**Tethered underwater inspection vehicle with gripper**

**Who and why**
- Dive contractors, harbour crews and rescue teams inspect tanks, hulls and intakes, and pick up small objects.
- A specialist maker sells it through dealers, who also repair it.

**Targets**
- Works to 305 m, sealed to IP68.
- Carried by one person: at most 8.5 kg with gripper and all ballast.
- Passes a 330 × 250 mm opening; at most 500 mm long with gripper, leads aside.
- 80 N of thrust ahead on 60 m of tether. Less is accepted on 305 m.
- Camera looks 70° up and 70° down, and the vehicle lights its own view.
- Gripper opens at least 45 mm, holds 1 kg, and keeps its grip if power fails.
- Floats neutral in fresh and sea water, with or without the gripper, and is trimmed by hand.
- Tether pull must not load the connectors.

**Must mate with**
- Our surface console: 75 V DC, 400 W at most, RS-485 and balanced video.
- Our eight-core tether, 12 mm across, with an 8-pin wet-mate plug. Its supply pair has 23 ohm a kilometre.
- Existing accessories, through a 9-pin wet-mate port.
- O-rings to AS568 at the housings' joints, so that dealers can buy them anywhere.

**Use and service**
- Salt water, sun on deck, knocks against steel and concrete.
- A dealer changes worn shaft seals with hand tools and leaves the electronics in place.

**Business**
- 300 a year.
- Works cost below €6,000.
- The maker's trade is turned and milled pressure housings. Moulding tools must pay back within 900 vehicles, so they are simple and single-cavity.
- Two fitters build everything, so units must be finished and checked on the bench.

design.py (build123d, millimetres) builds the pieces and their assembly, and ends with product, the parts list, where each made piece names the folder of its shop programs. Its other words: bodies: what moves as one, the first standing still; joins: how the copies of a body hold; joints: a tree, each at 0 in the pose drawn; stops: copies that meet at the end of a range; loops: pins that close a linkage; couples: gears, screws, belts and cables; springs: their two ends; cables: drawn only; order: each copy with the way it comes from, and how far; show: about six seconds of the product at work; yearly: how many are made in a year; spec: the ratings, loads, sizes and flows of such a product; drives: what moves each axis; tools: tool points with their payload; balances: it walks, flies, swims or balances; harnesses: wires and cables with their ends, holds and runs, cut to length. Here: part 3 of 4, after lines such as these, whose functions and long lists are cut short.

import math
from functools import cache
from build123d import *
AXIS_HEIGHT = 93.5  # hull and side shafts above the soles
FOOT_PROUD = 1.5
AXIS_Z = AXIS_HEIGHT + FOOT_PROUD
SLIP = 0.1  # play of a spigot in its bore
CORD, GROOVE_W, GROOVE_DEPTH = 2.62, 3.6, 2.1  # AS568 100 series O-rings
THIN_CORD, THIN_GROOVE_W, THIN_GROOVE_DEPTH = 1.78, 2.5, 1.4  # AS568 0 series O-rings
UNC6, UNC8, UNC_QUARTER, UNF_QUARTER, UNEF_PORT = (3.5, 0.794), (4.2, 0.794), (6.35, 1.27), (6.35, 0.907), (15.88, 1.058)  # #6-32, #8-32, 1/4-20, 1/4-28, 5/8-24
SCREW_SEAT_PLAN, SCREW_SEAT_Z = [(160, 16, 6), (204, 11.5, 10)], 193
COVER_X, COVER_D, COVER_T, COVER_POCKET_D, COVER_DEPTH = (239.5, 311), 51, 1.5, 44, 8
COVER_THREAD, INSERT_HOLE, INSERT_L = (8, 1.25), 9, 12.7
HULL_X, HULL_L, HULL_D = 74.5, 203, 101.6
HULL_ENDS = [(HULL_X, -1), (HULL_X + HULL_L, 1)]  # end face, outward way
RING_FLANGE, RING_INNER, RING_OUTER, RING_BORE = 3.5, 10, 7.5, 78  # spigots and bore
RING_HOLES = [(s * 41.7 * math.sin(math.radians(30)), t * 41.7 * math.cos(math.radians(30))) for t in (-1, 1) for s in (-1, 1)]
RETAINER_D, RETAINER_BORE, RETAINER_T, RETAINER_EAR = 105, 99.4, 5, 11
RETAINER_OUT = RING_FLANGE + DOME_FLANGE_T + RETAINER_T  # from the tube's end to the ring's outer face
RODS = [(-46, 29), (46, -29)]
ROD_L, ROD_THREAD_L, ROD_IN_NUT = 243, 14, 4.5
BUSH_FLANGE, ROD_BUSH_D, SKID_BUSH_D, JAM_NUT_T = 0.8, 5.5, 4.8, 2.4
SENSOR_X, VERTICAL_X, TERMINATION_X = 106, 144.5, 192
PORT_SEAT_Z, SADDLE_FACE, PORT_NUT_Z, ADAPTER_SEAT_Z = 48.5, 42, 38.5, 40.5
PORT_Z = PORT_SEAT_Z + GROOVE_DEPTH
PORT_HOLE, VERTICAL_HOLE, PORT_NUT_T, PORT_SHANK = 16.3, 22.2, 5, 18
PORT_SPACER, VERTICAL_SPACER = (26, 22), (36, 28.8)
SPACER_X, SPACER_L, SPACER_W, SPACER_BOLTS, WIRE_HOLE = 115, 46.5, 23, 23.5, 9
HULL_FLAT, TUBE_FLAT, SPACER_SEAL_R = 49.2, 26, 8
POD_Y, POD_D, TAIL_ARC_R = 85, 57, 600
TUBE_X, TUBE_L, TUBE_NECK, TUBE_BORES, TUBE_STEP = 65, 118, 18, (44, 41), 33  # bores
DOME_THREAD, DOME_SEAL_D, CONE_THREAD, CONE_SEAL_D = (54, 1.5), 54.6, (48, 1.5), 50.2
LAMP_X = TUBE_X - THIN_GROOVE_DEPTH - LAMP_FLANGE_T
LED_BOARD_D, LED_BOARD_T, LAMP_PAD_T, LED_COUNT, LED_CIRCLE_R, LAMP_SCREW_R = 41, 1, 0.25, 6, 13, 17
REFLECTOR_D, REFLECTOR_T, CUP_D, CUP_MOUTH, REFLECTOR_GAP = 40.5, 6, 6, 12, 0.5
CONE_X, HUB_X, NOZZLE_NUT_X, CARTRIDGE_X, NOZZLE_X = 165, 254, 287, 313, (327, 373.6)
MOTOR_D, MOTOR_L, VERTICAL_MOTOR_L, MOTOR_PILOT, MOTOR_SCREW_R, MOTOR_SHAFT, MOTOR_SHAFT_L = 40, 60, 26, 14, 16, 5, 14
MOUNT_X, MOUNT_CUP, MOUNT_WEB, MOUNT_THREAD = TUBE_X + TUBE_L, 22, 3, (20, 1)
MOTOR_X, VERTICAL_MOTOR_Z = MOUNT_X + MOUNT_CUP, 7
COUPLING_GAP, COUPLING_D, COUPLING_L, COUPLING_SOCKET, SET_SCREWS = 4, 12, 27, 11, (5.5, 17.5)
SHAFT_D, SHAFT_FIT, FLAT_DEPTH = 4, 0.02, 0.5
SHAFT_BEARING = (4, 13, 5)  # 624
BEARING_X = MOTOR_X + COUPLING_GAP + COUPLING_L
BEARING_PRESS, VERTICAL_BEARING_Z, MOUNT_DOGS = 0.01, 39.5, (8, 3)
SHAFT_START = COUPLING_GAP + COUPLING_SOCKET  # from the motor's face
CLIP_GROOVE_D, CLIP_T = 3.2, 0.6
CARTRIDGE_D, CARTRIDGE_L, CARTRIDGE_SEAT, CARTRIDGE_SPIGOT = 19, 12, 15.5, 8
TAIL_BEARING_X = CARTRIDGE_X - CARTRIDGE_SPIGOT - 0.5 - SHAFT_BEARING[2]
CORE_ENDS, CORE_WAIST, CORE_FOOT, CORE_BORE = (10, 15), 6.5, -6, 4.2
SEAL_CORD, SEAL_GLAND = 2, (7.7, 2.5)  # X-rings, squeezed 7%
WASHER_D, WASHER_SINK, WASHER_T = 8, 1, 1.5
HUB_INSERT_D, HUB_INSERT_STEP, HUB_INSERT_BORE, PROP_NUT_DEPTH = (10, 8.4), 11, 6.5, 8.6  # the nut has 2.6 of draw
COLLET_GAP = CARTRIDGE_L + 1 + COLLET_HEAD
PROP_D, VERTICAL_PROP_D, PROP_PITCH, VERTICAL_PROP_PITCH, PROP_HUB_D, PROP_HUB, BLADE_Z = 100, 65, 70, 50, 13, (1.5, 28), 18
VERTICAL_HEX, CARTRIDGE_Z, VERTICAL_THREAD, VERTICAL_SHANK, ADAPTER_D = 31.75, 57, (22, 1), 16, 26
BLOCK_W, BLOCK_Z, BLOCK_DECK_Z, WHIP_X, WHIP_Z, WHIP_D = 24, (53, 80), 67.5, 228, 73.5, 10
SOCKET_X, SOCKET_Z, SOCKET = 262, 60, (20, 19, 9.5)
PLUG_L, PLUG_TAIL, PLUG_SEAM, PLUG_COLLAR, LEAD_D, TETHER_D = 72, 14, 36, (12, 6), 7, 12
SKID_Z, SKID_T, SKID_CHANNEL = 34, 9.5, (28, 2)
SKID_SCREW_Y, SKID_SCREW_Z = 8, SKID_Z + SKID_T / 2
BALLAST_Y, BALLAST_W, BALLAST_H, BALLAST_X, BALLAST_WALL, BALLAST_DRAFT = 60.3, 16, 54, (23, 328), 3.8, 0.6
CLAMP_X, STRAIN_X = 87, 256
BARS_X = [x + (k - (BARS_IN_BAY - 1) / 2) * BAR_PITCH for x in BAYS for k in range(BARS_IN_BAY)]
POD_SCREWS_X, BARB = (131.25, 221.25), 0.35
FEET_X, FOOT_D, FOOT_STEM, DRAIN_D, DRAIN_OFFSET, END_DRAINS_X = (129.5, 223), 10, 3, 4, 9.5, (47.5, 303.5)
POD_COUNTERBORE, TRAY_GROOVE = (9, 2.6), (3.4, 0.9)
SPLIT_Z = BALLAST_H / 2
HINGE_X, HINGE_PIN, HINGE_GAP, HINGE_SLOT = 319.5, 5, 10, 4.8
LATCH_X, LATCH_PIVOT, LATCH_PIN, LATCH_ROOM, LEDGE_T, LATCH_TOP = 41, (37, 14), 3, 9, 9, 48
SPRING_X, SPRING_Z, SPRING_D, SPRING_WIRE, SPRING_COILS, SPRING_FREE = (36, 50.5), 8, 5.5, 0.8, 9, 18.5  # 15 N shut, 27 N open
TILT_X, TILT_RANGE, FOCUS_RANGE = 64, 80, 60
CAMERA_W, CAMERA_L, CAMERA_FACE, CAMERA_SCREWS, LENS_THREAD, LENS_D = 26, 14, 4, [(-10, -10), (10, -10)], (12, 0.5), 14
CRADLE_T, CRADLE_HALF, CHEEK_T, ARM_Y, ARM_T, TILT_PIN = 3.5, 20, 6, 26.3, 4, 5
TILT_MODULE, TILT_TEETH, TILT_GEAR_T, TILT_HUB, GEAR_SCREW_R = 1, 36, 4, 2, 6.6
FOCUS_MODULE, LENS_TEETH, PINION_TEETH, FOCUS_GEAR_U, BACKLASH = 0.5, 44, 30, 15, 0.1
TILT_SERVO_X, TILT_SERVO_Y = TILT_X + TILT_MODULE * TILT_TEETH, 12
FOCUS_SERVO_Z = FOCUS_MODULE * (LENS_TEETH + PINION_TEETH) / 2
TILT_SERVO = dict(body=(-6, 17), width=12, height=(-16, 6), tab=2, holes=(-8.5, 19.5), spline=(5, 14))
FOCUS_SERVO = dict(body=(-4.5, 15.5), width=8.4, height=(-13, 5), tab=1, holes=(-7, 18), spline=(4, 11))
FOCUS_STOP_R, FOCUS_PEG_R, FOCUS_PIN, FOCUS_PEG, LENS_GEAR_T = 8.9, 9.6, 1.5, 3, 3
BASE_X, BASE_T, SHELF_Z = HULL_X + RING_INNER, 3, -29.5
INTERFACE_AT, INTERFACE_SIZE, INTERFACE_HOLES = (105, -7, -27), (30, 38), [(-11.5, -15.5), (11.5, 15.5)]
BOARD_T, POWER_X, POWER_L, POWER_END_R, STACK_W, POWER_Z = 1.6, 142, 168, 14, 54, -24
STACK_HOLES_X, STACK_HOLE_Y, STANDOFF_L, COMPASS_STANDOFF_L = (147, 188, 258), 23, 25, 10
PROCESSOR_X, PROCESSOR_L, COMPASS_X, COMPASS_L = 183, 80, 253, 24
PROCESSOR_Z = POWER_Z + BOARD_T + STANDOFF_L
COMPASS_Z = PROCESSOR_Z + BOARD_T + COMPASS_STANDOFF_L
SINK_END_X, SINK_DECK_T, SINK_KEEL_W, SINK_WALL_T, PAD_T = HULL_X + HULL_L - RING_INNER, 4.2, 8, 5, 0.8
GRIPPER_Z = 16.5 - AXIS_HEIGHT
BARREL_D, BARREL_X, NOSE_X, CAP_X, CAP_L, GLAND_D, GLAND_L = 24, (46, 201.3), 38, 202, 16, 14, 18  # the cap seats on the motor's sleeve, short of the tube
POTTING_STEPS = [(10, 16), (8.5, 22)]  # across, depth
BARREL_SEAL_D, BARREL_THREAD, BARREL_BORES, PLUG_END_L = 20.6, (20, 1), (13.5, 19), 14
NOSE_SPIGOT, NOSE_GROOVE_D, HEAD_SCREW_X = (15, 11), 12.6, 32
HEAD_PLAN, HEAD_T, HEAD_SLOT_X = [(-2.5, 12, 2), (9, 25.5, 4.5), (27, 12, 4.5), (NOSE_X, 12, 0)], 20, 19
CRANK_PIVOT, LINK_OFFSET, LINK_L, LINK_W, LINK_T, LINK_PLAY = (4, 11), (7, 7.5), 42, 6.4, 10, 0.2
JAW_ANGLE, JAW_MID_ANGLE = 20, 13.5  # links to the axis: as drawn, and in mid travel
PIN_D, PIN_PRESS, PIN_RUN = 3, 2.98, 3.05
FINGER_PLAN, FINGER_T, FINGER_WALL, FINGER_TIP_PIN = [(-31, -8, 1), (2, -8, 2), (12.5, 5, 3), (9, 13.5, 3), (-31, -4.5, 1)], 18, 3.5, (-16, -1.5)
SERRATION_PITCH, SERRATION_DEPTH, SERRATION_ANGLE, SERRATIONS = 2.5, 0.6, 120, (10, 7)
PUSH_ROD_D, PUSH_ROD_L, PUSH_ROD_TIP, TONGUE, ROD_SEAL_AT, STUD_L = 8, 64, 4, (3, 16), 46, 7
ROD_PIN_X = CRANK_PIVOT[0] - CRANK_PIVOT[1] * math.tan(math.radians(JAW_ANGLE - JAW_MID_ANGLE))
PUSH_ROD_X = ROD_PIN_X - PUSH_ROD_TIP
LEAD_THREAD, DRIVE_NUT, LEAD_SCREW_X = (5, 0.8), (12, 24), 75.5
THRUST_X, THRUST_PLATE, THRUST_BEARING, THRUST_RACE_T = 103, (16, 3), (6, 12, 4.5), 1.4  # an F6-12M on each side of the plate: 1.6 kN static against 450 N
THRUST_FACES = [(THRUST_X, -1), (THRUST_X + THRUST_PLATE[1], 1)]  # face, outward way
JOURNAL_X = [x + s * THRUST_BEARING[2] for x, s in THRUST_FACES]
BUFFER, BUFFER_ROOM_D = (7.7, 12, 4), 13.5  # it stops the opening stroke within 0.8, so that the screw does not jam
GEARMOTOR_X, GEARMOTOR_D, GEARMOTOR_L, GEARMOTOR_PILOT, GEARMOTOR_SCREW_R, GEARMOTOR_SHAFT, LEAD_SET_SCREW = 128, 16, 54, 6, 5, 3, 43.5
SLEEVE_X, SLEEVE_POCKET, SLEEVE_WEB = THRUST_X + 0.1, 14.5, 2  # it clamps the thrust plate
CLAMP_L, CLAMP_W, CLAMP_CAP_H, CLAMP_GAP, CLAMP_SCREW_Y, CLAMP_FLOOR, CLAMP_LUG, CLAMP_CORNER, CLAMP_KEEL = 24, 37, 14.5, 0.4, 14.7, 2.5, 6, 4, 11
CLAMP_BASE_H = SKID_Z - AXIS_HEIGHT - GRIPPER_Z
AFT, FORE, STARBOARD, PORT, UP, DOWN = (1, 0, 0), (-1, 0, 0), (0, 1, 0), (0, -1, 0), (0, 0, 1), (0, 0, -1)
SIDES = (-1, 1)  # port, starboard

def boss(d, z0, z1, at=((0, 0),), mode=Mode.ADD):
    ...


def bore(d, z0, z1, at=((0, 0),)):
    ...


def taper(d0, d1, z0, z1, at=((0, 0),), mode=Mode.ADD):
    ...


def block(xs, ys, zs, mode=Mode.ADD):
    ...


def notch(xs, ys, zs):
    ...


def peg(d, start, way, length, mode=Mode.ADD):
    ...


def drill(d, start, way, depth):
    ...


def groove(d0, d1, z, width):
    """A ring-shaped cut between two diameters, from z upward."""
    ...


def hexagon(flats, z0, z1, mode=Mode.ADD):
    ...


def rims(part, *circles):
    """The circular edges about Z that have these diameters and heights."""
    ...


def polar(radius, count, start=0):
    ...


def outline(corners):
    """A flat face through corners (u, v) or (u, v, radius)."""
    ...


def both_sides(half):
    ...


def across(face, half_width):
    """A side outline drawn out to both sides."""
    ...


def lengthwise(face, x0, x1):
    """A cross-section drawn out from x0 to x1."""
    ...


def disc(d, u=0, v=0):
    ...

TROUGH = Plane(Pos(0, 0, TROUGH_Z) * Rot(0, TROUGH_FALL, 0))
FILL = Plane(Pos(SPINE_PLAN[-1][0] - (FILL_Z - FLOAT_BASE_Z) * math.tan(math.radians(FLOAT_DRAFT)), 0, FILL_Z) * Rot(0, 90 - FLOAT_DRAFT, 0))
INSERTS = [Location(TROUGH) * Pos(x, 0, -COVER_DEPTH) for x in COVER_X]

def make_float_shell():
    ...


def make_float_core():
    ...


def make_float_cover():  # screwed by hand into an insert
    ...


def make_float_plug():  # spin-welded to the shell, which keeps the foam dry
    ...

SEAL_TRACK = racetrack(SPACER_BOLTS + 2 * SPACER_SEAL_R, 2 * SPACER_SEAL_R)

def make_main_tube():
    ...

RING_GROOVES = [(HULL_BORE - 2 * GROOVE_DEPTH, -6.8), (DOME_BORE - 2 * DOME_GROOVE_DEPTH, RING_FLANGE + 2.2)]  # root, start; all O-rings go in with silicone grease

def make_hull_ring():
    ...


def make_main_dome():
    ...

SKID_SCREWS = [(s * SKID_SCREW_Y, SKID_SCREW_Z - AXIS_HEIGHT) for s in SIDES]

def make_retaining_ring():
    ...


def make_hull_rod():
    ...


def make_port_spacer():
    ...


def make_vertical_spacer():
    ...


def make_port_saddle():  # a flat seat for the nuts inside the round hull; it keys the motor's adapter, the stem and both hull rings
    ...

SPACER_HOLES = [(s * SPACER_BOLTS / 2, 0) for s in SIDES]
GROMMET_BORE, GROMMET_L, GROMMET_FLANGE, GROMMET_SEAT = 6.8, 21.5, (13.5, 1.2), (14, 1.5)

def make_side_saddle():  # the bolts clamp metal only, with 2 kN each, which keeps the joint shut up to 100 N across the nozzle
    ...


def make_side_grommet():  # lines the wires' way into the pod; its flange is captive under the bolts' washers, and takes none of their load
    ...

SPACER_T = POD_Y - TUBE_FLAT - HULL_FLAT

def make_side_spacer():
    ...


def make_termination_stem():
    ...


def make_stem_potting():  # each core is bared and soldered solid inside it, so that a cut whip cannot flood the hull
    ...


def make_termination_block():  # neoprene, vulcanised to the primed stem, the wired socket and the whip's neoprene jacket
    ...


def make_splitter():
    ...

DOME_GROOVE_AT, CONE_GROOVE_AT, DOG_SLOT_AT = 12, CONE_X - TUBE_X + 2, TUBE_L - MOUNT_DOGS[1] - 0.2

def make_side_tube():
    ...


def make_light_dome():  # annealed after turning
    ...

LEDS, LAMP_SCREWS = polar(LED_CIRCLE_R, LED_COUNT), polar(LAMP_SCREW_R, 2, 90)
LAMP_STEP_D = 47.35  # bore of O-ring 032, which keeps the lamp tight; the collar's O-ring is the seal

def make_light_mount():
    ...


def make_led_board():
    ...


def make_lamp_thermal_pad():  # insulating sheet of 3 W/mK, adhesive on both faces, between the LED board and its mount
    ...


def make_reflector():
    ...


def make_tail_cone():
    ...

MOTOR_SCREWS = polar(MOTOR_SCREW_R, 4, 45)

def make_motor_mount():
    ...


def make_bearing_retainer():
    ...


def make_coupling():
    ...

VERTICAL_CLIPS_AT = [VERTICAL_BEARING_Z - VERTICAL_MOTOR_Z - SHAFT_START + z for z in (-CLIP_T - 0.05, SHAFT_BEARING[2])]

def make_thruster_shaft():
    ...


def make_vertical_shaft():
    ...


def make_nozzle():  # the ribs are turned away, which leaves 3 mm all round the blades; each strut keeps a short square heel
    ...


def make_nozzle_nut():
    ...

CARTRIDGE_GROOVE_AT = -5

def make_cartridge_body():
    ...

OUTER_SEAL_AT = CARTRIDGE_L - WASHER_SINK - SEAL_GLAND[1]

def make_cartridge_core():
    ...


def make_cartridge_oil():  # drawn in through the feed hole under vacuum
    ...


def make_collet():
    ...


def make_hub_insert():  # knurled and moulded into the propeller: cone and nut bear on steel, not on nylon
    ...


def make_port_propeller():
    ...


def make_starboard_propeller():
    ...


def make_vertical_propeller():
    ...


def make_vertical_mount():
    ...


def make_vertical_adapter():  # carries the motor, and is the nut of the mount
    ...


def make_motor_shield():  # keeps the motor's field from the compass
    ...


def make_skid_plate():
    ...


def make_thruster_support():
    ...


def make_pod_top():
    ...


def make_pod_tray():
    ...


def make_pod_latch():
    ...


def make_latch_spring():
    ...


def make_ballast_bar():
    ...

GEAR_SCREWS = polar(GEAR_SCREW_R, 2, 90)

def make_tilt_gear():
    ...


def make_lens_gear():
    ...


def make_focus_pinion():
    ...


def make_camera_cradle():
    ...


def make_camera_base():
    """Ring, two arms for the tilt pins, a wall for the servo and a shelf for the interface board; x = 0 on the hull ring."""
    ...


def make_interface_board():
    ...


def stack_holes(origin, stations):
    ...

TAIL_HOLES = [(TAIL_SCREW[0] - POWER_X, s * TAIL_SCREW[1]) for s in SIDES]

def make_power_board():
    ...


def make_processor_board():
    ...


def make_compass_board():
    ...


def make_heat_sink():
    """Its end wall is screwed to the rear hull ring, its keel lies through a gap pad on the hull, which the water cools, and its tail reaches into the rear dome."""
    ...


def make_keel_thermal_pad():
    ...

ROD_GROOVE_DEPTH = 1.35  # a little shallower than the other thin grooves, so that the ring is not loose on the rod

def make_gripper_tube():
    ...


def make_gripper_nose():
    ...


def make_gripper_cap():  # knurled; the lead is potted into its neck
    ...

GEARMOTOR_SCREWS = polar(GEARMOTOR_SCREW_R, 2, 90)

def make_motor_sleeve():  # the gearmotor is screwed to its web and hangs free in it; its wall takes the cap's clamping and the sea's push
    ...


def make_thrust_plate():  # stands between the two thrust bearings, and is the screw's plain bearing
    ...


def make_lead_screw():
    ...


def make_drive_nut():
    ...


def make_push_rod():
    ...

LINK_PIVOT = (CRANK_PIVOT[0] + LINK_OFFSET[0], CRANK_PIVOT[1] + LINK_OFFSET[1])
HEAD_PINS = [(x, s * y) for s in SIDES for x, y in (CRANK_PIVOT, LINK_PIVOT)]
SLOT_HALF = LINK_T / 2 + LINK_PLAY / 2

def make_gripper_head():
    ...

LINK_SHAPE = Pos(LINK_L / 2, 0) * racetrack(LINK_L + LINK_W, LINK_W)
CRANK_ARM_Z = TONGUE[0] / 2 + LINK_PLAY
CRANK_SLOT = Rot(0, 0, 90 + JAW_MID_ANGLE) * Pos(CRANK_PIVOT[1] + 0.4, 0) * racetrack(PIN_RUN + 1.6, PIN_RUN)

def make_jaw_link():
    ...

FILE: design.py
def crank_shape():
    arm = Rot(0, 0, 90 + JAW_MID_ANGLE) * both_sides([(0, LINK_W / 2 - 0.02, 0), (CRANK_PIVOT[1] + 5.2, 4.4, 3.9)])
    shape = LINK_SHAPE.fuse(arm).clean().face()
    return shape.fillet_2d(3.2, [shape.vertices().sort_by_distance((LINK_W / 2, LINK_W / 2, 0))[0]])


def make_jaw_crank():
    """The inner link; its slotted arm lies over the rod's tongue, and that of the other crank under it."""
    with BuildPart() as crank:
        extrude(LINK_SHAPE, LINK_T / 2, both=True)
        extrude(Pos(0, 0, CRANK_ARM_Z) * crank_shape(), LINK_T / 2 - CRANK_ARM_Z, dir=UP)
        extrude(CRANK_SLOT, LINK_T, both=True, mode=Mode.SUBTRACT)
        bore(PIN_RUN, -LINK_T, LINK_T, [(0, 0), (LINK_L, 0)])
    return crank.part


FINGER_PINS, FINGER_HEEL = [(0, 0), LINK_OFFSET, FINGER_TIP_PIN], 4


def serration_lines():
    """The roots of the V-grooves that cross on the gripping face, so that wet, smooth work does not slide."""
    (tip, face, _), (heel, *_) = FINGER_PLAN[:2]
    y, (cross, long) = face + SERRATION_DEPTH, SERRATIONS
    lines = [[(tip + (k + 1) * SERRATION_PITCH, y, s * (FINGER_T / 2 + 3)) for s in SIDES] for k in range(cross)]
    return lines + [[(x, y, (k - (long - 1) / 2) * SERRATION_PITCH) for x in (tip - 3, heel + 3)] for k in range(long)]


def make_finger():
    vee = outline([(0, 0), *[(1, s * math.tan(math.radians(SERRATION_ANGLE / 2))) for s in SIDES]])
    with BuildPart() as finger:
        extrude(outline(FINGER_PLAN), FINGER_T / 2, both=True)
        notch((-40, 20), (FINGER_PLAN[0][1] + FINGER_WALL, 20), (-SLOT_HALF, SLOT_HALF))
        notch((-FINGER_HEEL, 20), (-20, 20), (-SLOT_HALF, SLOT_HALF))
        fillet([e for e in finger.edges().filter_by(Axis.Y) if abs(e.center().X + FINGER_HEEL) < 0.01], 3.2)
        bore(PIN_PRESS, -FINGER_T, FINGER_T, FINGER_PINS)
        for start, end in serration_lines():
            way = Vector(end) - Vector(start)
            add(Solid.extrude(Plane(start, x_dir=PORT, z_dir=way) * vee, way), mode=Mode.SUBTRACT)
    return finger.part


CLAMP_SCREWS, CLAMP_FEET = [(0, s * CLAMP_SCREW_Y) for s in SIDES], [(0, s * SKID_SCREW_Y) for s in SIDES]


def make_clamp_base():
    with BuildPart() as base:
        block((-CLAMP_L / 2, CLAMP_L / 2), (-CLAMP_W / 2, CLAMP_W / 2), (CLAMP_GAP, CLAMP_BASE_H))
        chamfer(base.edges().filter_by(Axis.Z), CLAMP_CORNER)
        drill(BARREL_D, (-CLAMP_L, 0, 0), AFT, 2 * CLAMP_L)
        bore(3, 0, CLAMP_BASE_H, CLAMP_SCREWS)
        bore(3.8, 0, CLAMP_BASE_H, CLAMP_FEET)
        bore(7.5, 0, CLAMP_BASE_H - CLAMP_FLOOR, CLAMP_FEET)
    return base.part


def make_clamp_cap():
    with BuildPart() as cap:
        block((-CLAMP_L / 2, CLAMP_L / 2), (-CLAMP_W / 2, CLAMP_W / 2), (-CLAMP_CAP_H, -CLAMP_GAP))
        chamfer(cap.edges().filter_by(Axis.Z), CLAMP_CORNER)
        add(lengthwise(outline([(-CLAMP_KEEL, -CLAMP_CAP_H), (CLAMP_KEEL, -CLAMP_CAP_H), (CLAMP_KEEL + CLAMP_CAP_H, 0), (-CLAMP_KEEL - CLAMP_CAP_H, 0)]), -CLAMP_L, CLAMP_L), mode=Mode.INTERSECT)
        drill(BARREL_D, (-CLAMP_L, 0, 0), AFT, 2 * CLAMP_L)
        bore(3.4, -CLAMP_CAP_H, 0, CLAMP_SCREWS)
        bore(6, -CLAMP_CAP_H, -CLAMP_LUG, CLAMP_SCREWS)
    return cap.part


# ======== Bought parts


@cache
def make_screw(d, length, head_d, head_h, kind):
    """kind: cap, pan, button or hex."""
    with BuildPart() as screw:
        if kind == "hex":
            hexagon(head_d, 0, head_h)
        else:
            boss(head_d, 0, head_h)
            fillet(rims(screw, (head_d, head_h)), head_h * {"cap": 0.1, "pan": 0.55, "button": 0.85}[kind])
        if kind == "pan":
            notch((-d / 2, d / 2), (-d / 9, d / 9), (head_h / 2, head_h))
            notch((-d / 9, d / 9), (-d / 2, d / 2), (head_h / 2, head_h))
        elif kind != "hex":
            hexagon(0.7 * d, head_h / 2, head_h, Mode.SUBTRACT)
        boss(d, -length, 0)
        chamfer(rims(screw, (d, -length)), 0.12 * d)
    return screw.part


@cache
def make_set_screw(d, length):
    with BuildPart() as screw:
        boss(d, -length, 0)
        chamfer(rims(screw, (d, -length)), 0.12 * d)
        hexagon(d / 2, -d / 2, 0, Mode.SUBTRACT)
    return screw.part


@cache
def make_nut(d, flats, height):
    with BuildPart() as nut:
        hexagon(flats, 0, height)
        bore(d, 0, height)
    return nut.part


@cache
def make_acorn_nut(d, flats, height, depth):
    with BuildPart() as nut:
        boss(flats - 0.4, 0, height)
        fillet(rims(nut, (flats - 0.4, height)), flats / 2 - 0.5)
        hexagon(flats, 0, 0.45 * height)
        bore(d, 0, depth)
    return nut.part


@cache
def make_ring(inside, outside, thick):
    """A washer, or one ring of a bearing."""
    with BuildPart() as ring:
        boss(outside, 0, thick)
        bore(inside, 0, thick)
    return ring.part


@cache
def make_bush(inside, outside, flange):
    with BuildPart() as bush:
        boss(flange, 0, BUSH_FLANGE)
        boss(outside - 0.05, 0.5 - RETAINER_T, 0)
        bore(inside, -RETAINER_T, BUSH_FLANGE)
    return bush.part


@cache
def make_pin(d, length):
    with BuildPart() as pin:
        boss(d, 0, length)
        chamfer(pin.edges().filter_by(GeomType.CIRCLE), d / 10)
    return pin.part


@cache
def make_o_ring(inside, cord):
    with BuildPart() as ring:
        Torus((inside + cord) / 2, cord / 2)
    return ring.part


def make_spacer_o_ring():
    path = SEAL_TRACK.outer_wire()
    with BuildPart() as ring:
        sweep(Plane(path @ 0, z_dir=path % 0) * disc(CORD), path)
    return ring.part


def make_e_clip():
    with BuildPart() as clip:
        boss(7, 0, CLIP_T)
        bore(CLIP_GROOVE_D, 0, CLIP_T)
        notch((0, 5), (-1.35, 1.35), (0, CLIP_T))
    return clip.part


def make_x_ring():
    with BuildPart() as seal:
        with BuildSketch(Plane.XZ):
            with Locations(((SHAFT_D + SEAL_GLAND[0]) / 4, 0)):
                RectangleRounded(SEAL_CORD, SEAL_CORD, 0.35)
                with PolarLocations(0.65 * SEAL_CORD, 4):
                    Circle(SEAL_CORD / 4, mode=Mode.SUBTRACT)
        revolve(axis=Axis.Z)
    return seal.part


@cache
def make_spring_pin(d, length):
    """A coiled pin as fitted; free, it is 7% larger than its hole."""
    with BuildPart() as pin:
        add(make_pin(d + 0.04, length))
        bore(0.7 * d, 0, length)
    return pin.part


def make_grooved_pin(d, length):
    """Its middle half is swaged up and grips; the smooth ends are journals."""
    with BuildPart() as pin:
        add(make_pin(d, length))
        boss(d + 0.04, length / 4, 3 * length / 4)
    return pin.part


def make_potting():
    with BuildPart() as resin:
        for d, depth in POTTING_STEPS:
            boss(d - 0.04, 0, depth)
        bore(LEAD_D, 0, POTTING_STEPS[-1][1])
    return resin.part


@cache
def make_standoff(length):
    with BuildPart() as post:
        hexagon(5.5, 0, length)
        boss(3, -6, 0)
        bore(3, length - 7, length)
    return post.part


MAGNET_D = 18

def make_motor(length):
    with BuildPart() as case:
        boss(MOTOR_D - SLIP, -length, 0)
        chamfer(rims(case, (MOTOR_D - SLIP, -length)), 1)
        boss(MOTOR_PILOT - 0.03, 0, 2)
        bore(MOTOR_SHAFT + 0.05, 3 - length, 2)
        bore(MAGNET_D + 1, 5.5 - length, -3.5)
        bore(3, -6, 0, MOTOR_SCREWS)
    return case.part


def make_rotor(d, inside, outside, magnet=0):
    with BuildPart() as rotor:
        boss(d - 0.01, -inside, outside)
        if magnet:
            boss(magnet, 3 - inside, -4)
        notch((d / 2 - FLAT_DEPTH, d), (-d, d), (outside - 8, outside))
    return rotor.part


def make_gearmotor():
    with BuildPart() as case:
        boss(GEARMOTOR_D, -GEARMOTOR_L, 0)
        boss(GEARMOTOR_PILOT - 0.03, 0, 1)
        bore(2, -4, 0, GEARMOTOR_SCREWS)
        bore(GEARMOTOR_SHAFT + 0.05, -15, 1)
    return case.part


def make_servo(body, width, height, tab, holes, spline):
    with BuildPart() as case:
        block(body, (-width / 2, width / 2), height)
        block((holes[0] - 2, holes[1] + 2), (-width / 2, width / 2), (0, tab))
        bore(2.3, 0, tab, [(u, 0) for u in holes])
        bore(spline[0] + 0.05, 0, height[1])
    return case.part


def make_servo_output(d, length, tap):
    with BuildPart() as output:
        boss(d, 0.05, length)
        bore(tap, length - 7, length)
    return output.part


def make_camera():
    with BuildPart() as camera:
        block((-CAMERA_W / 2, CAMERA_W / 2), (-CAMERA_W / 2, CAMERA_W / 2), (-CAMERA_L, 0))
        fillet(camera.edges().filter_by(Axis.Z), 2)
        boss(LENS_D + 1, 0, 9)
        bore(LENS_THREAD[0], 0, 9)  # S-mount
        bore(2, -6, 0, CAMERA_SCREWS)
    return camera.part


def make_lens():
    with BuildPart() as lens:
        boss(LENS_THREAD[0], 3, 10)
        boss(LENS_D, 10, 24)
        taper(6, 12, 22.5, 24, mode=Mode.SUBTRACT)
    return lens.part


def make_pressure_sensor():
    with BuildPart() as sensor:
        boss(PORT_SPACER[0], 0, 2)
        hexagon(19.05, 2, 8)
        boss(14, 8, 12)
        boss(UNEF_PORT[0], -PORT_SHANK, 0)
        bore(3, 8, 12)
    return sensor.part


ACCESSORY_PINS = [*[(3.4 * k, 1.7) for k in range(-2, 3)], *[(3.4 * (k + 0.5), -1.7) for k in range(-2, 2)]]


def make_accessory_socket():
    depth, width, height = SOCKET
    with BuildPart() as socket:
        block((-width / 2, width / 2), (-height / 2, height / 2), (-depth, 0))
        bore(1.6, -12, 0, ACCESSORY_PINS)
    return socket.part


def make_accessory_plug():
    with BuildPart() as plug:
        add(across(outline([(-11.5, 0), (11.5, 0), (11.5, PLUG_L - 8, 6), (5, PLUG_L), (-5, PLUG_L), (-11.5, PLUG_L - 8, 6)]), 7))
        fillet([e for e in plug.edges() if abs(e.center().Y) > 6 and 1 < e.center().Z < PLUG_L - 0.5], 2)
        with BuildSketch(Plane.XY.offset(PLUG_SEAM)):
            Rectangle(30, 20)
            RectangleRounded(22.2, 13.2, 1.6, mode=Mode.SUBTRACT)
        extrude(amount=0.8, mode=Mode.SUBTRACT)
        taper(10, LEAD_D + 1.5, PLUG_L, PLUG_L + PLUG_TAIL)
        boss(PLUG_COLLAR[0], PLUG_L - 3, PLUG_L + PLUG_COLLAR[1])
        fillet(rims(plug, (PLUG_COLLAR[0], PLUG_L + PLUG_COLLAR[1])), 1)
        boss(1.64, -10, 0, ACCESSORY_PINS)
    return plug.part


CONNECTOR_L = 44


def make_whip_connector():
    with BuildPart() as plug:
        boss(34, -30, -14)
        chamfer(plug.edges().filter_by(GeomType.CIRCLE), 2)
        bore(1.2, -30, -14, polar(17.2, 36))
        boss(31, -14, 12)
        for z in range(-12, 12, 3):
            groove(30, 32, z, 1)
        taper(WHIP_D + 3, 20, -CONNECTOR_L, -30)
        bore(27, 0, 12)
    return plug.part


def make_tether_connector():
    with BuildPart() as plug:
        boss(35, 12, 30)
        chamfer(plug.edges().filter_by(GeomType.CIRCLE), 1.5)
        bore(1.2, 12, 30, polar(17.7, 36))
        boss(27, 1, 12)
        bore(26, 24, 30)
        taper(21, TETHER_D + 3, 24, CONNECTOR_L)
    return plug.part


def make_thumb_screw():  # its spade stands out of the float's well
    with BuildPart() as screw:
        boss(12.7, 0, 3)
        taper(9, 5, 3, 12)
        add(across(outline([(-4, 3), (4, 3), (9.5, 15, 6), (7, 25, 6), (-7, 25, 6), (-9.5, 15, 6)]), 2).rotate(Axis.Z, 90))
        boss(UNC_QUARTER[0], -12.7, 0)
    return screw.part


def make_foot():
    with BuildPart() as foot:
        boss(FOOT_D, -FOOT_PROUD, 0)
        fillet(rims(foot, (FOOT_D, -FOOT_PROUD)), 1.3)
        boss(FOOT_STEM - 0.05, 0, BALLAST_WALL + 0.2)
        taper(FOOT_STEM + 2 * BARB, FOOT_STEM - 0.6, BALLAST_WALL + 0.2, BALLAST_WALL + 2.5)
        notch((-0.5, 0.5), (-FOOT_STEM, FOOT_STEM), (0, 2 * BALLAST_WALL))
    return foot.part


EYE_T, EYE_L, STRAIN_WASHER_T = 1.2, 24, 1.9
STRAIN_WIRE, STRAIN_SLEEVE, STRAIN_KNOT, STRAIN_RUN = 1.2, (3.5, 18), Vector(356, -24, -30), Vector(423, -30, -25)  # the sleeve joins the wire's two legs
STRAIN_WAY = (STRAIN_RUN - STRAIN_KNOT).normalized()


def make_strain_eye():
    with BuildPart() as eye:
        boss(9, 0, EYE_T)
        block((0, 10), (-1.5, 1.5), (0, EYE_T))
        peg(4, (8, 0, 2), AFT, EYE_L - 8)
        bore(4.4, 0, EYE_T)
    return eye.part


def make_pad(length, width, thick):
    with BuildPart() as pad:
        extrude(both_sides([(0, width / 2, 3), (length, width / 2, 3)]), thick)
    return pad.part


# ======== Places


def pt(x, y, z):
    return [x, y, z + AXIS_Z]


def place(x, y=0, z=0, way=UP, side=None):
    """A piece's Z along way and its X along side; z is measured from the hull's axis."""
    return Location(Plane(pt(x, y, z), x_dir=side or ((0, way[0], 0) if way[0] else AFT), z_dir=way))


def along(z):
    return Pos(0, 0, z)


def radial(r, z):
    return Pos(r, 0, z) * Rot(0, 90, 0)


def pods(x, way=AFT):
    return [place(x, s * POD_Y, 0, way, (0, -s, 0)) for s in SIDES]


SOLE = -AXIS_HEIGHT
ON_SOLES = place(0, 0, SOLE)
ENDS = [place(x, way=(s, 0, 0)) for x, s in HULL_ENDS]
RETAINER_FACES = [(x + s * RETAINER_OUT, s) for x, s in HULL_ENDS]
MOTORS = [*[place(MOTOR_X, s * POD_Y, 0, AFT, UP) for s in SIDES], place(VERTICAL_X, 0, VERTICAL_MOTOR_Z, UP, FORE)]
CARTRIDGES = [*[place(CARTRIDGE_X, s * POD_Y, 0, AFT, DOWN) for s in SIDES], place(VERTICAL_X, 0, CARTRIDGE_Z)]
COLLETS = [at * along(COLLET_GAP) for at in CARTRIDGES]
SHAFT_BEARINGS = [*pods(BEARING_X), place(VERTICAL_X, 0, VERTICAL_BEARING_Z), *pods(TAIL_BEARING_X)]
LAMPS = pods(LAMP_X - LAMP_PAD_T, FORE)
SIDE_SADDLES = [place(SPACER_X, s * SADDLE_FACE, 0, (0, s, 0), (s, 0, 0)) for s in SIDES]
SIDE_BOLTS = [place(SPACER_X + x, s * SADDLE_FACE, 0, (0, -s, 0)) for s in SIDES for x, _ in SPACER_HOLES]
FOCUS_SERVO_AT = place(TILT_X - CAMERA_FACE - CRADLE_T, 0, FOCUS_SERVO_Z, FORE)
TILT_SERVO_AT = place(TILT_SERVO_X, TILT_SERVO_Y, 0, STARBOARD, UP)
JAW_WAY = Vector(-1, 0, 0).rotate(Axis.Z, -JAW_ANGLE)
KNUCKLE = (CRANK_PIVOT[0] + LINK_L * JAW_WAY.X, CRANK_PIVOT[1] + LINK_L * JAW_WAY.Y)
FINGERS = [place(KNUCKLE[0], s * KNUCKLE[1], GRIPPER_Z, (0, 0, s)) for s in SIDES]
CONNECTOR = Plane(pt(421, 18, -25), z_dir=(0.08, 0.68, -0.73))  # hangs on the whip behind the stern
UNDER_SKID = SOLE + SKID_Z
POD_SCREW_Y = BALLAST_Y + BALLAST_W / 2 - POD_COUNTERBORE[1]
SENSOR_PORTS = (SENSOR_X, TERMINATION_X)


def barrel(x, way=AFT):
    return place(x, 0, GRIPPER_Z, way, STARBOARD)


THRUST_BEARINGS = [barrel(x, (s, 0, 0)) for x, s in THRUST_FACES]


def jaws(pivot):
    return [place(pivot[0], s * pivot[1], GRIPPER_Z, (0, 0, s), (JAW_WAY.X, s * JAW_WAY.Y, 0)) for s in SIDES]


def copies(piece, places):
    return [at * piece for at in places]


if __name__ == "__main__":
    assembly = Compound(children=[
        place(HULL_X, way=AFT) * make_main_tube(),  # Main tube-1
        *copies(make_hull_ring(), ENDS),  # Hull ring
        *copies(make_o_ring(RING_GROOVES[0][0], CORD), [at * along(RING_GROOVES[0][1] + GROOVE_W / 2) for at in ENDS]),  # Hull O-ring
        *copies(make_o_ring(RING_GROOVES[1][0], CORD), [at * along(RING_GROOVES[1][1] + GROOVE_W / 2) for at in ENDS]),  # Dome O-ring
        *copies(make_main_dome(), [at * along(RING_FLANGE) for at in ENDS]),  # Main dome
        *copies(make_retaining_ring(), [place(x - RETAINER_T * (s > 0), way=AFT) for x, s in RETAINER_FACES]),  # Retaining ring
        *copies(make_hull_rod(), [place(RETAINER_FACES[0][0] - BUSH_FLANGE - ROD_IN_NUT, y, z, AFT) for y, z in RODS]),  # Hull rod
        *copies(make_bush(4.3, ROD_BUSH_D, 9), [place(x, y, z, (s, 0, 0)) for x, s in RETAINER_FACES for y, z in RODS]),  # Rod bush
        *copies(make_nut(UNC8[0], 7.94, JAM_NUT_T), [place(RETAINER_FACES[1][0] + BUSH_FLANGE, y, z, AFT) for y, z in RODS]),  # Jam nut
        *copies(make_acorn_nut(UNC8[0], 7.94, 9, 6), [place(x + s * BUSH_FLANGE + JAM_NUT_T * (s > 0), y, z, (s, 0, 0)) for x, s in RETAINER_FACES for y, z in RODS]),  # Rod nut
        place(0) * make_port_saddle(),  # Port saddle-1
        *copies(make_port_spacer(), [place(x, 0, PORT_SEAT_Z) for x in SENSOR_PORTS]),  # Port spacer
        *copies(make_o_ring(UNEF_PORT[0], CORD), [place(x, 0, PORT_SEAT_Z + GROOVE_DEPTH / 2) for x in SENSOR_PORTS]),  # Port O-ring
        *copies(make_nut(UNEF_PORT[0], 20.6, PORT_NUT_T), [place(x, 0, PORT_NUT_Z, DOWN) for x in SENSOR_PORTS]),  # Port nut
        place(SENSOR_X, 0, PORT_Z) * make_pressure_sensor(),  # Pressure sensor-1
        place(TERMINATION_X, 0, PORT_Z) * make_termination_stem(),  # Termination stem-1
        place(TERMINATION_X, 0, PORT_Z) * make_termination_block(),  # Termination block-1
        place(SOCKET_X, 0, SOCKET_Z, AFT) * make_accessory_socket(),  # Accessory socket-1
        place(SOCKET_X, 0, SOCKET_Z, AFT) * make_accessory_plug(),  # Accessory plug-1
        place(TERMINATION_X, 0, PORT_Z) * make_stem_potting(),  # Stem potting-1
        Location(CONNECTOR) * make_whip_connector(),  # Whip connector-1
        Location(CONNECTOR) * make_tether_connector(),  # Tether connector-1

        *copies(make_side_tube(), pods(TUBE_X)),  # Side tube
        *copies(make_side_spacer(), [place(SPACER_X, s * HULL_FLAT, 0, (0, s, 0)) for s in SIDES]),  # Side spacer
        *copies(make_spacer_o_ring(), [place(SPACER_X, s * (HULL_FLAT + y), 0, (0, s, 0)) for s in SIDES for y in (GROOVE_DEPTH / 2, SPACER_T - GROOVE_DEPTH / 2)]),  # Spacer O-ring
        *copies(make_side_saddle(), SIDE_SADDLES),  # Side saddle
        *copies(make_side_grommet(), [at * along(GROMMET_SEAT[1]) for at in SIDE_SADDLES]),  # Side grommet
        *copies(make_ring(4.3, 12, 1), SIDE_BOLTS),  # Side washer
        *copies(make_screw(4, 25, 7, 2.8, "hex"), [at * along(1) for at in SIDE_BOLTS]),  # Side bolt
        *copies(make_light_mount(), pods(LAMP_X)),  # Light mount
        *copies(make_o_ring(LAMP_STEP_D, THIN_CORD), pods(TUBE_X - THIN_GROOVE_DEPTH / 2)),  # Lamp O-ring
        *copies(make_lamp_thermal_pad(), pods(LAMP_X, FORE)),  # Lamp thermal pad
        *copies(make_led_board(), LAMPS),  # LED board
        *copies(make_ring(2.7, 6, REFLECTOR_GAP), [at * Pos(x, y, LED_BOARD_T) for at in LAMPS for x, y in LAMP_SCREWS]),  # Reflector washer
        *copies(make_reflector(), [at * along(LED_BOARD_T + REFLECTOR_GAP) for at in LAMPS]),  # Reflector
        *copies(make_screw(2.5, 12, 5, 2.1, "pan"), [at * Pos(x, y, LED_BOARD_T + REFLECTOR_GAP + REFLECTOR_T) for at in LAMPS for x, y in LAMP_SCREWS]),  # Reflector screw
        *copies(make_o_ring(DOME_SEAL_D - 2 * GROOVE_DEPTH, CORD), pods(TUBE_X + DOME_GROOVE_AT + GROOVE_W / 2)),  # Collar O-ring
        *copies(make_light_dome(), pods(0)),  # Light dome

        *copies(make_motor(MOTOR_L), MOTORS[:2]),  # Thruster motor
        *copies(make_rotor(MOTOR_SHAFT, MOTOR_L - 3.05, MOTOR_SHAFT_L, MAGNET_D), MOTORS[:2]),  # Thruster rotor
        MOTORS[2] * make_motor(VERTICAL_MOTOR_L),  # Vertical motor-1
        MOTORS[2] * make_rotor(MOTOR_SHAFT, VERTICAL_MOTOR_L - 3.05, MOTOR_SHAFT_L, MAGNET_D),  # Vertical rotor-1
        MOTORS[2] * make_motor_shield(),  # Motor shield-1
        MOTORS[2] * make_vertical_adapter(),  # Vertical adapter-1
        place(VERTICAL_X, 0, PORT_SEAT_Z) * make_vertical_spacer(),  # Vertical spacer-1
        place(VERTICAL_X, 0, PORT_SEAT_Z + GROOVE_DEPTH / 2) * make_o_ring(VERTICAL_THREAD[0], CORD),  # Vertical O-ring-1
        place(VERTICAL_X, 0, PORT_Z) * make_vertical_mount(),  # Vertical mount-1
        *copies(make_motor_mount(), [at * along(-MOUNT_CUP) for at in MOTORS[:2]]),  # Motor mount
        *copies(make_screw(3, 8, 5.5, 3, "cap"), [at * Pos(x, y, MOUNT_WEB) for at in MOTORS for x, y in MOTOR_SCREWS]),  # Motor screw
        *copies(make_coupling(), [at * along(COUPLING_GAP) for at in MOTORS]),  # Coupling
        *copies(make_set_screw(3, 4), [at * radial(d / 2 - FLAT_DEPTH + 4, COUPLING_GAP + z) for at in MOTORS for d, z in zip((MOTOR_SHAFT, SHAFT_D), SET_SCREWS)]),  # Coupling screw
        *copies(make_thruster_shaft(), [at * along(SHAFT_START) for at in MOTORS[:2]]),  # Thruster shaft
        MOTORS[2] * along(SHAFT_START) * make_vertical_shaft(),  # Vertical shaft-1
        *copies(make_ring(SHAFT_BEARING[0], 6.9, SHAFT_BEARING[2]), SHAFT_BEARINGS),  # Shaft bearing inner
        *copies(make_ring(7, *SHAFT_BEARING[1:]), SHAFT_BEARINGS),  # Shaft bearing outer
        *copies(make_e_clip(), [*pods(BEARING_X + SHAFT_BEARING[2]), *[MOTORS[2] * along(SHAFT_START + z) for z in VERTICAL_CLIPS_AT]]),  # Shaft clip
        *copies(make_bearing_retainer(), pods(BEARING_X + SHAFT_BEARING[2])),  # Bearing retainer
        *copies(make_o_ring(CONE_SEAL_D - 2 * GROOVE_DEPTH, CORD), pods(TUBE_X + CONE_GROOVE_AT + GROOVE_W / 2)),  # Cone O-ring
        *copies(make_tail_cone(), pods(CONE_X)),  # Tail cone
        *copies(make_nozzle(), pods(HUB_X)),  # Nozzle
        *copies(make_nozzle_nut(), pods(NOZZLE_NUT_X)),  # Nozzle nut
        *copies(make_cartridge_body(), CARTRIDGES),  # Cartridge body
        *copies(make_cartridge_core(), CARTRIDGES),  # Cartridge core
        *copies(make_cartridge_oil(), CARTRIDGES),  # Cartridge oil
        *copies(make_o_ring(CARTRIDGE_SEAT - 2 * THIN_GROOVE_DEPTH, THIN_CORD), [at * along(CARTRIDGE_GROOVE_AT + THIN_GROOVE_W / 2) for at in CARTRIDGES]),  # Cartridge O-ring
        *copies(make_x_ring(), [at * along(z + SEAL_GLAND[1] / 2) for at in CARTRIDGES for z in (CORE_FOOT, OUTER_SEAL_AT)]),  # Shaft seal
        *copies(make_ring(SHAFT_D + 0.2, WASHER_D + 0.1, WASHER_T), [at * along(CARTRIDGE_L - WASHER_SINK) for at in CARTRIDGES]),  # Cartridge washer
        *copies(make_collet(), COLLETS),  # Collet
        *copies(make_hub_insert(), COLLETS),  # Hub insert
        COLLETS[0] * make_port_propeller(),  # Port propeller-1
        COLLETS[1] * make_starboard_propeller(),  # Starboard propeller-1
        COLLETS[2] * make_vertical_propeller(),  # Vertical propeller-1
        *copies(make_acorn_nut(UNF_QUARTER[0], 11.1, 12, PROP_NUT_DEPTH), [at * along(PROP_HUB[1]) for at in COLLETS]),  # Propeller nut
        place(0) * make_splitter(),  # Splitter-1

        place(BASE_X) * make_camera_base(),  # Camera base-1
        *copies(make_screw(3, 8, 5.5, 3, "cap"), [place(BASE_X + BASE_T, y, z, AFT) for y, z in RING_HOLES]),  # Base screw
        place(TILT_X) * make_camera_cradle(),  # Camera cradle-1
        *copies(make_pin(TILT_PIN, 16), [place(TILT_X, s * (ARM_Y + ARM_T), 0, (0, -s, 0)) for s in SIDES]),  # Tilt pin
        place(TILT_X - CAMERA_FACE, way=FORE) * make_camera(),  # Camera-1
        place(TILT_X - CAMERA_FACE, way=FORE) * make_lens(),  # Lens-1
        *copies(make_screw(2, 8, 4, 1.6, "pan"), [place(TILT_X - CAMERA_FACE - CRADLE_T, y, z, FORE) for y, z in CAMERA_SCREWS]),  # Camera screw
        place(TILT_X - FOCUS_GEAR_U, 0, 0, FORE, UP) * make_lens_gear(),  # Lens gear-1
        place(TILT_X - FOCUS_GEAR_U - LENS_GEAR_T, 0, -FOCUS_STOP_R, AFT) * make_spring_pin(FOCUS_PIN, 8),  # Focus pin-1
        place(TILT_X - FOCUS_GEAR_U + 0.5, 0, FOCUS_SERVO_Z, FORE, DOWN) * Rot(0, 0, 180 / PINION_TEETH) * make_focus_pinion(),  # Focus pinion-1
        FOCUS_SERVO_AT * make_servo(**FOCUS_SERVO),  # Focus servo-1
        FOCUS_SERVO_AT * make_servo_output(*FOCUS_SERVO["spline"], tap=2),  # Focus servo output-1
        TILT_SERVO_AT * make_servo(**TILT_SERVO),  # Tilt servo-1
        TILT_SERVO_AT * make_servo_output(*TILT_SERVO["spline"], tap=3),  # Tilt servo output-1
        place(TILT_X, CRADLE_HALF, 0, STARBOARD) * make_tilt_gear(),  # Tilt gear-1
        place(TILT_SERVO_X, CRADLE_HALF, 0, STARBOARD) * Rot(0, 0, 180 / TILT_TEETH) * make_tilt_gear(),  # Tilt gear-2
        TILT_SERVO_AT * along(TILT_SERVO["spline"][1]) * make_screw(3, 6, 5.6, 2.4, "pan"),  # Horn screw-1
        FOCUS_SERVO_AT * along(FOCUS_SERVO["spline"][1]) * make_ring(2.2, 5, 0.3),  # Pinion washer-1
        FOCUS_SERVO_AT * along(FOCUS_SERVO["spline"][1] + 0.3) * make_screw(2, 5, 4, 1.6, "pan"),  # Pinion screw-1
        *copies(make_screw(2.2, 9.5, 4.2, 1.8, "pan"), [place(TILT_X + x, CRADLE_HALF + TILT_GEAR_T, z, STARBOARD) for x, z in GEAR_SCREWS]),  # Gear screw
        *copies(make_screw(2.2, 6.5, 4.2, 1.8, "pan"), [FOCUS_SERVO_AT * Pos(u, 0, FOCUS_SERVO["tab"]) for u in FOCUS_SERVO["holes"]] + [TILT_SERVO_AT * Pos(u, 0) * Rot(180, 0, 0) for u in TILT_SERVO["holes"]]),  # Servo screw
        place(*INTERFACE_AT) * Pos(-INTERFACE_SIZE[0] / 2, 0) * make_interface_board(),  # Interface board-1
        *copies(make_screw(2.2, 6.5, 4.2, 1.8, "pan"), [place(*INTERFACE_AT) * Pos(x, y, BOARD_T) for x, y in INTERFACE_HOLES]),  # Interface screw

        place(POWER_X) * make_heat_sink(),  # Heat sink-1
        *copies(make_screw(3, 10, 5.5, 3, "cap"), [place(SINK_END_X - SINK_WALL_T, y, z, FORE) for y, z in RING_HOLES[:2]]),  # Sink screw
        place(POWER_X + 1, 0, POWER_Z - PAD_T) * make_pad(122, 38, PAD_T),  # Thermal pad-1
        place(POWER_X + 1) * make_keel_thermal_pad(),  # Keel thermal pad-1
        place(POWER_X, 0, POWER_Z) * make_power_board(),  # Power board-1
        *copies(make_standoff(STANDOFF_L), [place(x, y, POWER_Z + BOARD_T) for x, y in stack_holes(0, STACK_HOLES_X[1:])]),  # Standoff
        place(PROCESSOR_X, 0, PROCESSOR_Z) * make_processor_board(),  # Processor board-1
        *copies(make_standoff(COMPASS_STANDOFF_L), [place(x, y, PROCESSOR_Z + BOARD_T) for x, y in stack_holes(0, STACK_HOLES_X[2:])]),  # Compass standoff
        place(COMPASS_X, 0, COMPASS_Z) * make_compass_board(),  # Compass board-1
        *copies(make_screw(3, 6, 5.6, 2.4, "pan"), [place(x, s * STACK_HOLE_Y, z + BOARD_T) for x, z in zip(STACK_HOLES_X, (POWER_Z, PROCESSOR_Z)) for s in SIDES] + [place(POWER_X + x, y, POWER_Z + BOARD_T) for x, y in TAIL_HOLES]),  # Board screw
        *copies(make_screw(3, 8, 5.6, 2.4, "pan"), [place(x, y, COMPASS_Z + BOARD_T) for x, y in stack_holes(0, STACK_HOLES_X[2:])]),  # Compass screw
        place(195, 16, POWER_Z - PAD_T - SINK_DECK_T, DOWN) * make_pad(45, 14, 8),  # Desiccant-1

        place(0, 0, UNDER_SKID) * make_skid_plate(),  # Skid plate-1
        *copies(make_bush(3.6, SKID_BUSH_D, 8), [place(x, y, z, (s, 0, 0)) for x, s in RETAINER_FACES for y, z in SKID_SCREWS]),  # Skid bush
        *copies(make_screw(UNC6[0], 19.05, 6.9, 2.5, "pan"), [place(x + s * BUSH_FLANGE, y, z, (s, 0, 0)) for x, s in RETAINER_FACES for y, z in SKID_SCREWS]),  # Skid screw
        *copies(make_thruster_support(), [place(POD_SCREWS_X[0], 0, SOLE, (s, 0, 0)) for s in SIDES]),  # Thruster support
        *copies(make_pod_top(), [place(0, s * BALLAST_Y, SOLE) for s in SIDES]),  # Pod top
        *copies(make_screw(UNC6[0], 31.75, 6.9, 2.5, "pan"), [place(x, s * POD_SCREW_Y, SOLE + SKID_SCREW_Z, (0, s, 0)) for s in SIDES for x in POD_SCREWS_X]),  # Pod screw
        *copies(make_pod_tray(), [place(0, s * BALLAST_Y, SOLE) for s in SIDES]),  # Pod tray
        *copies(make_spring_pin(HINGE_PIN, BALLAST_W), [place(HINGE_X, s * BALLAST_Y - BALLAST_W / 2, SOLE + SPLIT_Z, STARBOARD) for s in SIDES]),  # Hinge pin
        *copies(make_pod_latch(), [place(0, s * BALLAST_Y, SOLE) for s in SIDES]),  # Pod latch
        *copies(make_grooved_pin(LATCH_PIN, BALLAST_W), [place(LATCH_PIVOT[0], s * BALLAST_Y - BALLAST_W / 2, SOLE + LATCH_PIVOT[1], STARBOARD) for s in SIDES]),  # Latch pin
        *copies(make_latch_spring(), [place(SPRING_X[0], s * BALLAST_Y, SOLE + SPRING_Z, AFT) for s in SIDES]),  # Latch spring
        *copies(make_ballast_bar(), [place(x, s * BALLAST_Y, SOLE + BALLAST_WALL) for s in SIDES for x in BARS_X]),  # Ballast bar
        *copies(make_foot(), [place(x, s * BALLAST_Y, SOLE) for s in SIDES for x in FEET_X]),  # Foot
        place(STRAIN_X, 0, UNDER_SKID, DOWN) * make_strain_eye(),  # Strain eye-1
        place(STRAIN_X, 0, UNDER_SKID - EYE_T, DOWN) * make_ring(4.4, 12, STRAIN_WASHER_T),  # Strain washer-1
        place(STRAIN_X, 0, UNDER_SKID - EYE_T - STRAIN_WASHER_T, DOWN) * make_screw(UNC8[0], 9.5, 8.2, 2.9, "pan"),  # Strain screw-1
        Plane(pt(*STRAIN_KNOT), z_dir=STRAIN_WAY) * make_ring(STRAIN_WIRE, *STRAIN_SLEEVE),  # Strain sleeve-1

        place(CLAMP_X, 0, GRIPPER_Z) * make_clamp_base(),  # Clamp base-1
        *copies(make_screw(UNC6[0], 9.5, 6.9, 2.5, "pan"), [place(CLAMP_X, y, UNDER_SKID - CLAMP_FLOOR, DOWN) for _, y in CLAMP_FEET]),  # Clamp base screw
        place(CLAMP_X, 0, GRIPPER_Z) * make_clamp_cap(),  # Clamp cap-1
        *copies(make_screw(3, 16, 5.6, 2.4, "pan"), [place(CLAMP_X, y, GRIPPER_Z - CLAMP_LUG, DOWN) for _, y in CLAMP_SCREWS]),  # Clamp screw
        barrel(BARREL_X[0]) * make_gripper_tube(),  # Gripper tube-1
        barrel(BARREL_X[0]) * make_gripper_nose(),  # Gripper nose-1
        barrel(CAP_X, FORE) * make_gripper_cap(),  # Gripper cap-1
        barrel(CAP_X + CAP_L + GLAND_L, FORE) * make_potting(),  # Lead potting-1

        *copies(make_o_ring(BARREL_SEAL_D - 2 * THIN_GROOVE_DEPTH, THIN_CORD), [barrel(BARREL_X[0] + 2 + THIN_GROOVE_W / 2), barrel(CAP_X - 2 - THIN_GROOVE_W / 2)]),  # Gripper O-ring
        barrel(GEARMOTOR_X, FORE) * make_gearmotor(),  # Gearmotor-1
        barrel(GEARMOTOR_X, FORE) * make_rotor(GEARMOTOR_SHAFT, 14.95, 13),  # Gearmotor output-1
        barrel(SLEEVE_X) * make_motor_sleeve(),  # Motor sleeve-1
        *copies(make_screw(2, 5, 4, 1.6, "pan"), [barrel(GEARMOTOR_X - SLEEVE_WEB, FORE) * Pos(x, y) for x, y in GEARMOTOR_SCREWS]),  # Gearmotor screw
        barrel(LEAD_SCREW_X) * make_lead_screw(),  # Lead screw-1
        barrel(LEAD_SCREW_X) * radial(GEARMOTOR_SHAFT / 2 - FLAT_DEPTH + 4, LEAD_SET_SCREW) * make_set_screw(3, 4),  # Coupling screw-7
        barrel(THRUST_X) * make_thrust_plate(),  # Thrust plate-1
        *copies(make_ring(THRUST_BEARING[0], THRUST_BEARING[1] - 0.2, THRUST_BEARING[2] - THRUST_RACE_T), [at * along(THRUST_RACE_T) for at in THRUST_BEARINGS]),  # Thrust bearing inner
        *copies(make_ring(THRUST_BEARING[0] + 0.2, THRUST_BEARING[1], THRUST_RACE_T), THRUST_BEARINGS),  # Thrust bearing outer
        barrel(JOURNAL_X[0], FORE) * make_ring(5.3, 10, 1),  # Bearing washer-1
        barrel(JOURNAL_X[0] - 1, FORE) * make_nut(LEAD_THREAD[0], 8, 4.7),  # Bearing nut-1
        barrel(PUSH_ROD_X + PUSH_ROD_L, FORE) * make_ring(*BUFFER),  # Rod buffer-1
        barrel(PUSH_ROD_X + PUSH_ROD_L) * make_drive_nut(),  # Drive nut-1
        barrel(PUSH_ROD_X) * make_push_rod(),  # Push rod-1
        barrel(PUSH_ROD_X + ROD_SEAL_AT + THIN_GROOVE_W / 2) * make_o_ring(PUSH_ROD_D - 2 * ROD_GROOVE_DEPTH, THIN_CORD),  # Rod O-ring-1
        place(ROD_PIN_X, 0, GRIPPER_Z - LINK_T / 2) * make_pin(PIN_D, LINK_T),  # Rod pin-1
        place(0, 0, GRIPPER_Z) * make_gripper_head(),  # Gripper head-1
        *copies(make_screw(3, 6, 5.7, 1.65, "button"), [place(HEAD_SCREW_X, s * (NOSE_GROOVE_D / 2 + 6), GRIPPER_Z, (0, s, 0)) for s in SIDES]),  # Head screw
        *copies(make_pin(PIN_D, HEAD_T), [place(x, y, GRIPPER_Z - HEAD_T / 2) for x, y in HEAD_PINS]),  # Head pin
        *copies(make_jaw_crank(), jaws(CRANK_PIVOT)),  # Jaw crank
        *copies(make_jaw_link(), jaws(LINK_PIVOT)),  # Jaw link
        *copies(make_finger(), FINGERS),  # Finger
        *copies(make_pin(PIN_D, FINGER_T), [at * Pos(x, y, -FINGER_T / 2) for at in FINGERS for x, y in FINGER_PINS]),  # Finger pin

        ON_SOLES * make_float_shell(),  # Float shell-1
        ON_SOLES * make_float_core(),  # Float core-1
        *copies(make_ring(COVER_THREAD[0], INSERT_HOLE + 0.05, -INSERT_L), [ON_SOLES * at for at in INSERTS]),  # Cover insert
        *copies(make_float_cover(), [ON_SOLES * Location(TROUGH) * Pos(x, 0) for x in COVER_X]),  # Float cover
        ON_SOLES * Location(FILL) * make_float_plug(),  # Float plug-1
        place(TERMINATION_X, 0, SOLE + SCREW_SEAT_Z) * make_ring(6.5, 17, WASHER_T),  # Float washer-1
        place(TERMINATION_X, 0, SOLE + SCREW_SEAT_Z + WASHER_T) * make_thumb_screw(),  # Float screw-1
    ])


# ======== Product

ALUMINIUM, STAINLESS, ACETAL, NYLON = "aluminium 6061-T6", "stainless steel 316", "acetal (POM)", "PA6-GF30"
HARD_ANODISED, POD_GREY, BLACK_ANODISED, BLACK = "#55585a anodised", "#8b9094 anodised", "#15151b anodised", "#26272a plastic"
HANDS = {1: "port", 2: "starboard"}
PAIRS = list(zip(HANDS, SIDES))


def made(material, finish, *threads, **more):
    return {"material": material, "finish": finish, **({"threads": list(threads)} if threads else {}), **more}


def bought(name, *threads, **more):
    return {"bought": name, **({"threads": list(threads)} if threads else {}), **more}


def thread(is_male, size, start, end):
    start, end = (list(p) if isinstance(p, tuple) else [0, 0, p] for p in (start, end))
    return {"male": is_male, "d": size[0], "pitch": size[1], "from": start, "to": end}


def male(size, start, end):
    return thread(True, size, start, end)


def female(size, start, end):
    return thread(False, size, start, end)


def inch_screw(name, size, length):
    return bought(f"pan head screw {name}, stainless 316", male(size, 0, -length), material=STAINLESS, finish="stainless steel")


def inch_nut(name, size, depth):
    return bought(f"{name}, stainless 316", female(size, 0, depth), material=STAINLESS, finish="stainless steel")


def o_ring(name):
    return bought(f"O-ring {name} NBR 70", material="rubber NBR", finish="black rubber")


def nylon(name, *threads):
    return bought(name, *threads, material="PA6", finish="white plastic")


def names(piece, first, last=None):
    return [f"{piece}-{k}" for k in (range(first, last + 1) if last else range(1, first + 1))]


def share(piece, k, count):
    """The copies of a piece that belong to unit k, when each unit has count of them."""
    return names(piece, (k - 1) * count + 1, k * count)


M2, M3 = (2, 0.4), (3, 0.5)
MOTOR_TAPS = [female(M3, (x, y, 0), (x, y, -6)) for x, y in MOTOR_SCREWS]
THRUSTER_MOTOR, VERTICAL_MOTOR = "brushless motor 40 x 60, 75 V 120 W, 0.42 N m at 2700 rpm from 60 V up", "brushless motor 40 x 26, 75 V 45 W, 0.12 N m at 3600 rpm from 60 V up"
GEARMOTOR = "DC gear motor 16 x 54, 12 V 4 W, planetary 84:1, 0.2 N m at 150 rpm"
MICRO_SERVO, NANO_SERVO = "micro servo 23 x 12, 5 V, 180 degrees, 0.25 N m", "sub-micro servo 20 x 8, 5 V, 180 degrees, 0.05 N m"
SPRING_PIN, THRUST_BALLS = "coiled spring pin ISO 8751", "thrust ball bearing F6-12M, 6 x 12 x 4.5"
TETHER_PLUGS = "8-pin wet-mate inline connector pair with locking sleeves, 300 V 10 A"
PROPELLERS = ["Port propeller-1", "Starboard propeller-1", "Vertical propeller-1"]
SHAFTS, ROTORS = [*names("Thruster shaft", 2), "Vertical shaft-1"], [*names("Thruster rotor", 2), "Vertical rotor-1"]
STATORS, SEAL_SEATS = [*names("Thruster motor", 2), "Vertical motor-1"], [*names("Tail cone", 2), "Vertical mount-1"]
THRUSTERS = ["port propeller", "starboard propeller", "vertical propeller"]

PIECES = {
    "Main tube": made(ALUMINIUM, HARD_ANODISED),
    "Hull ring": made(ALUMINIUM, HARD_ANODISED),
    "Main dome": made("acrylic", "clear"),
    "Retaining ring": made(ALUMINIUM, HARD_ANODISED),
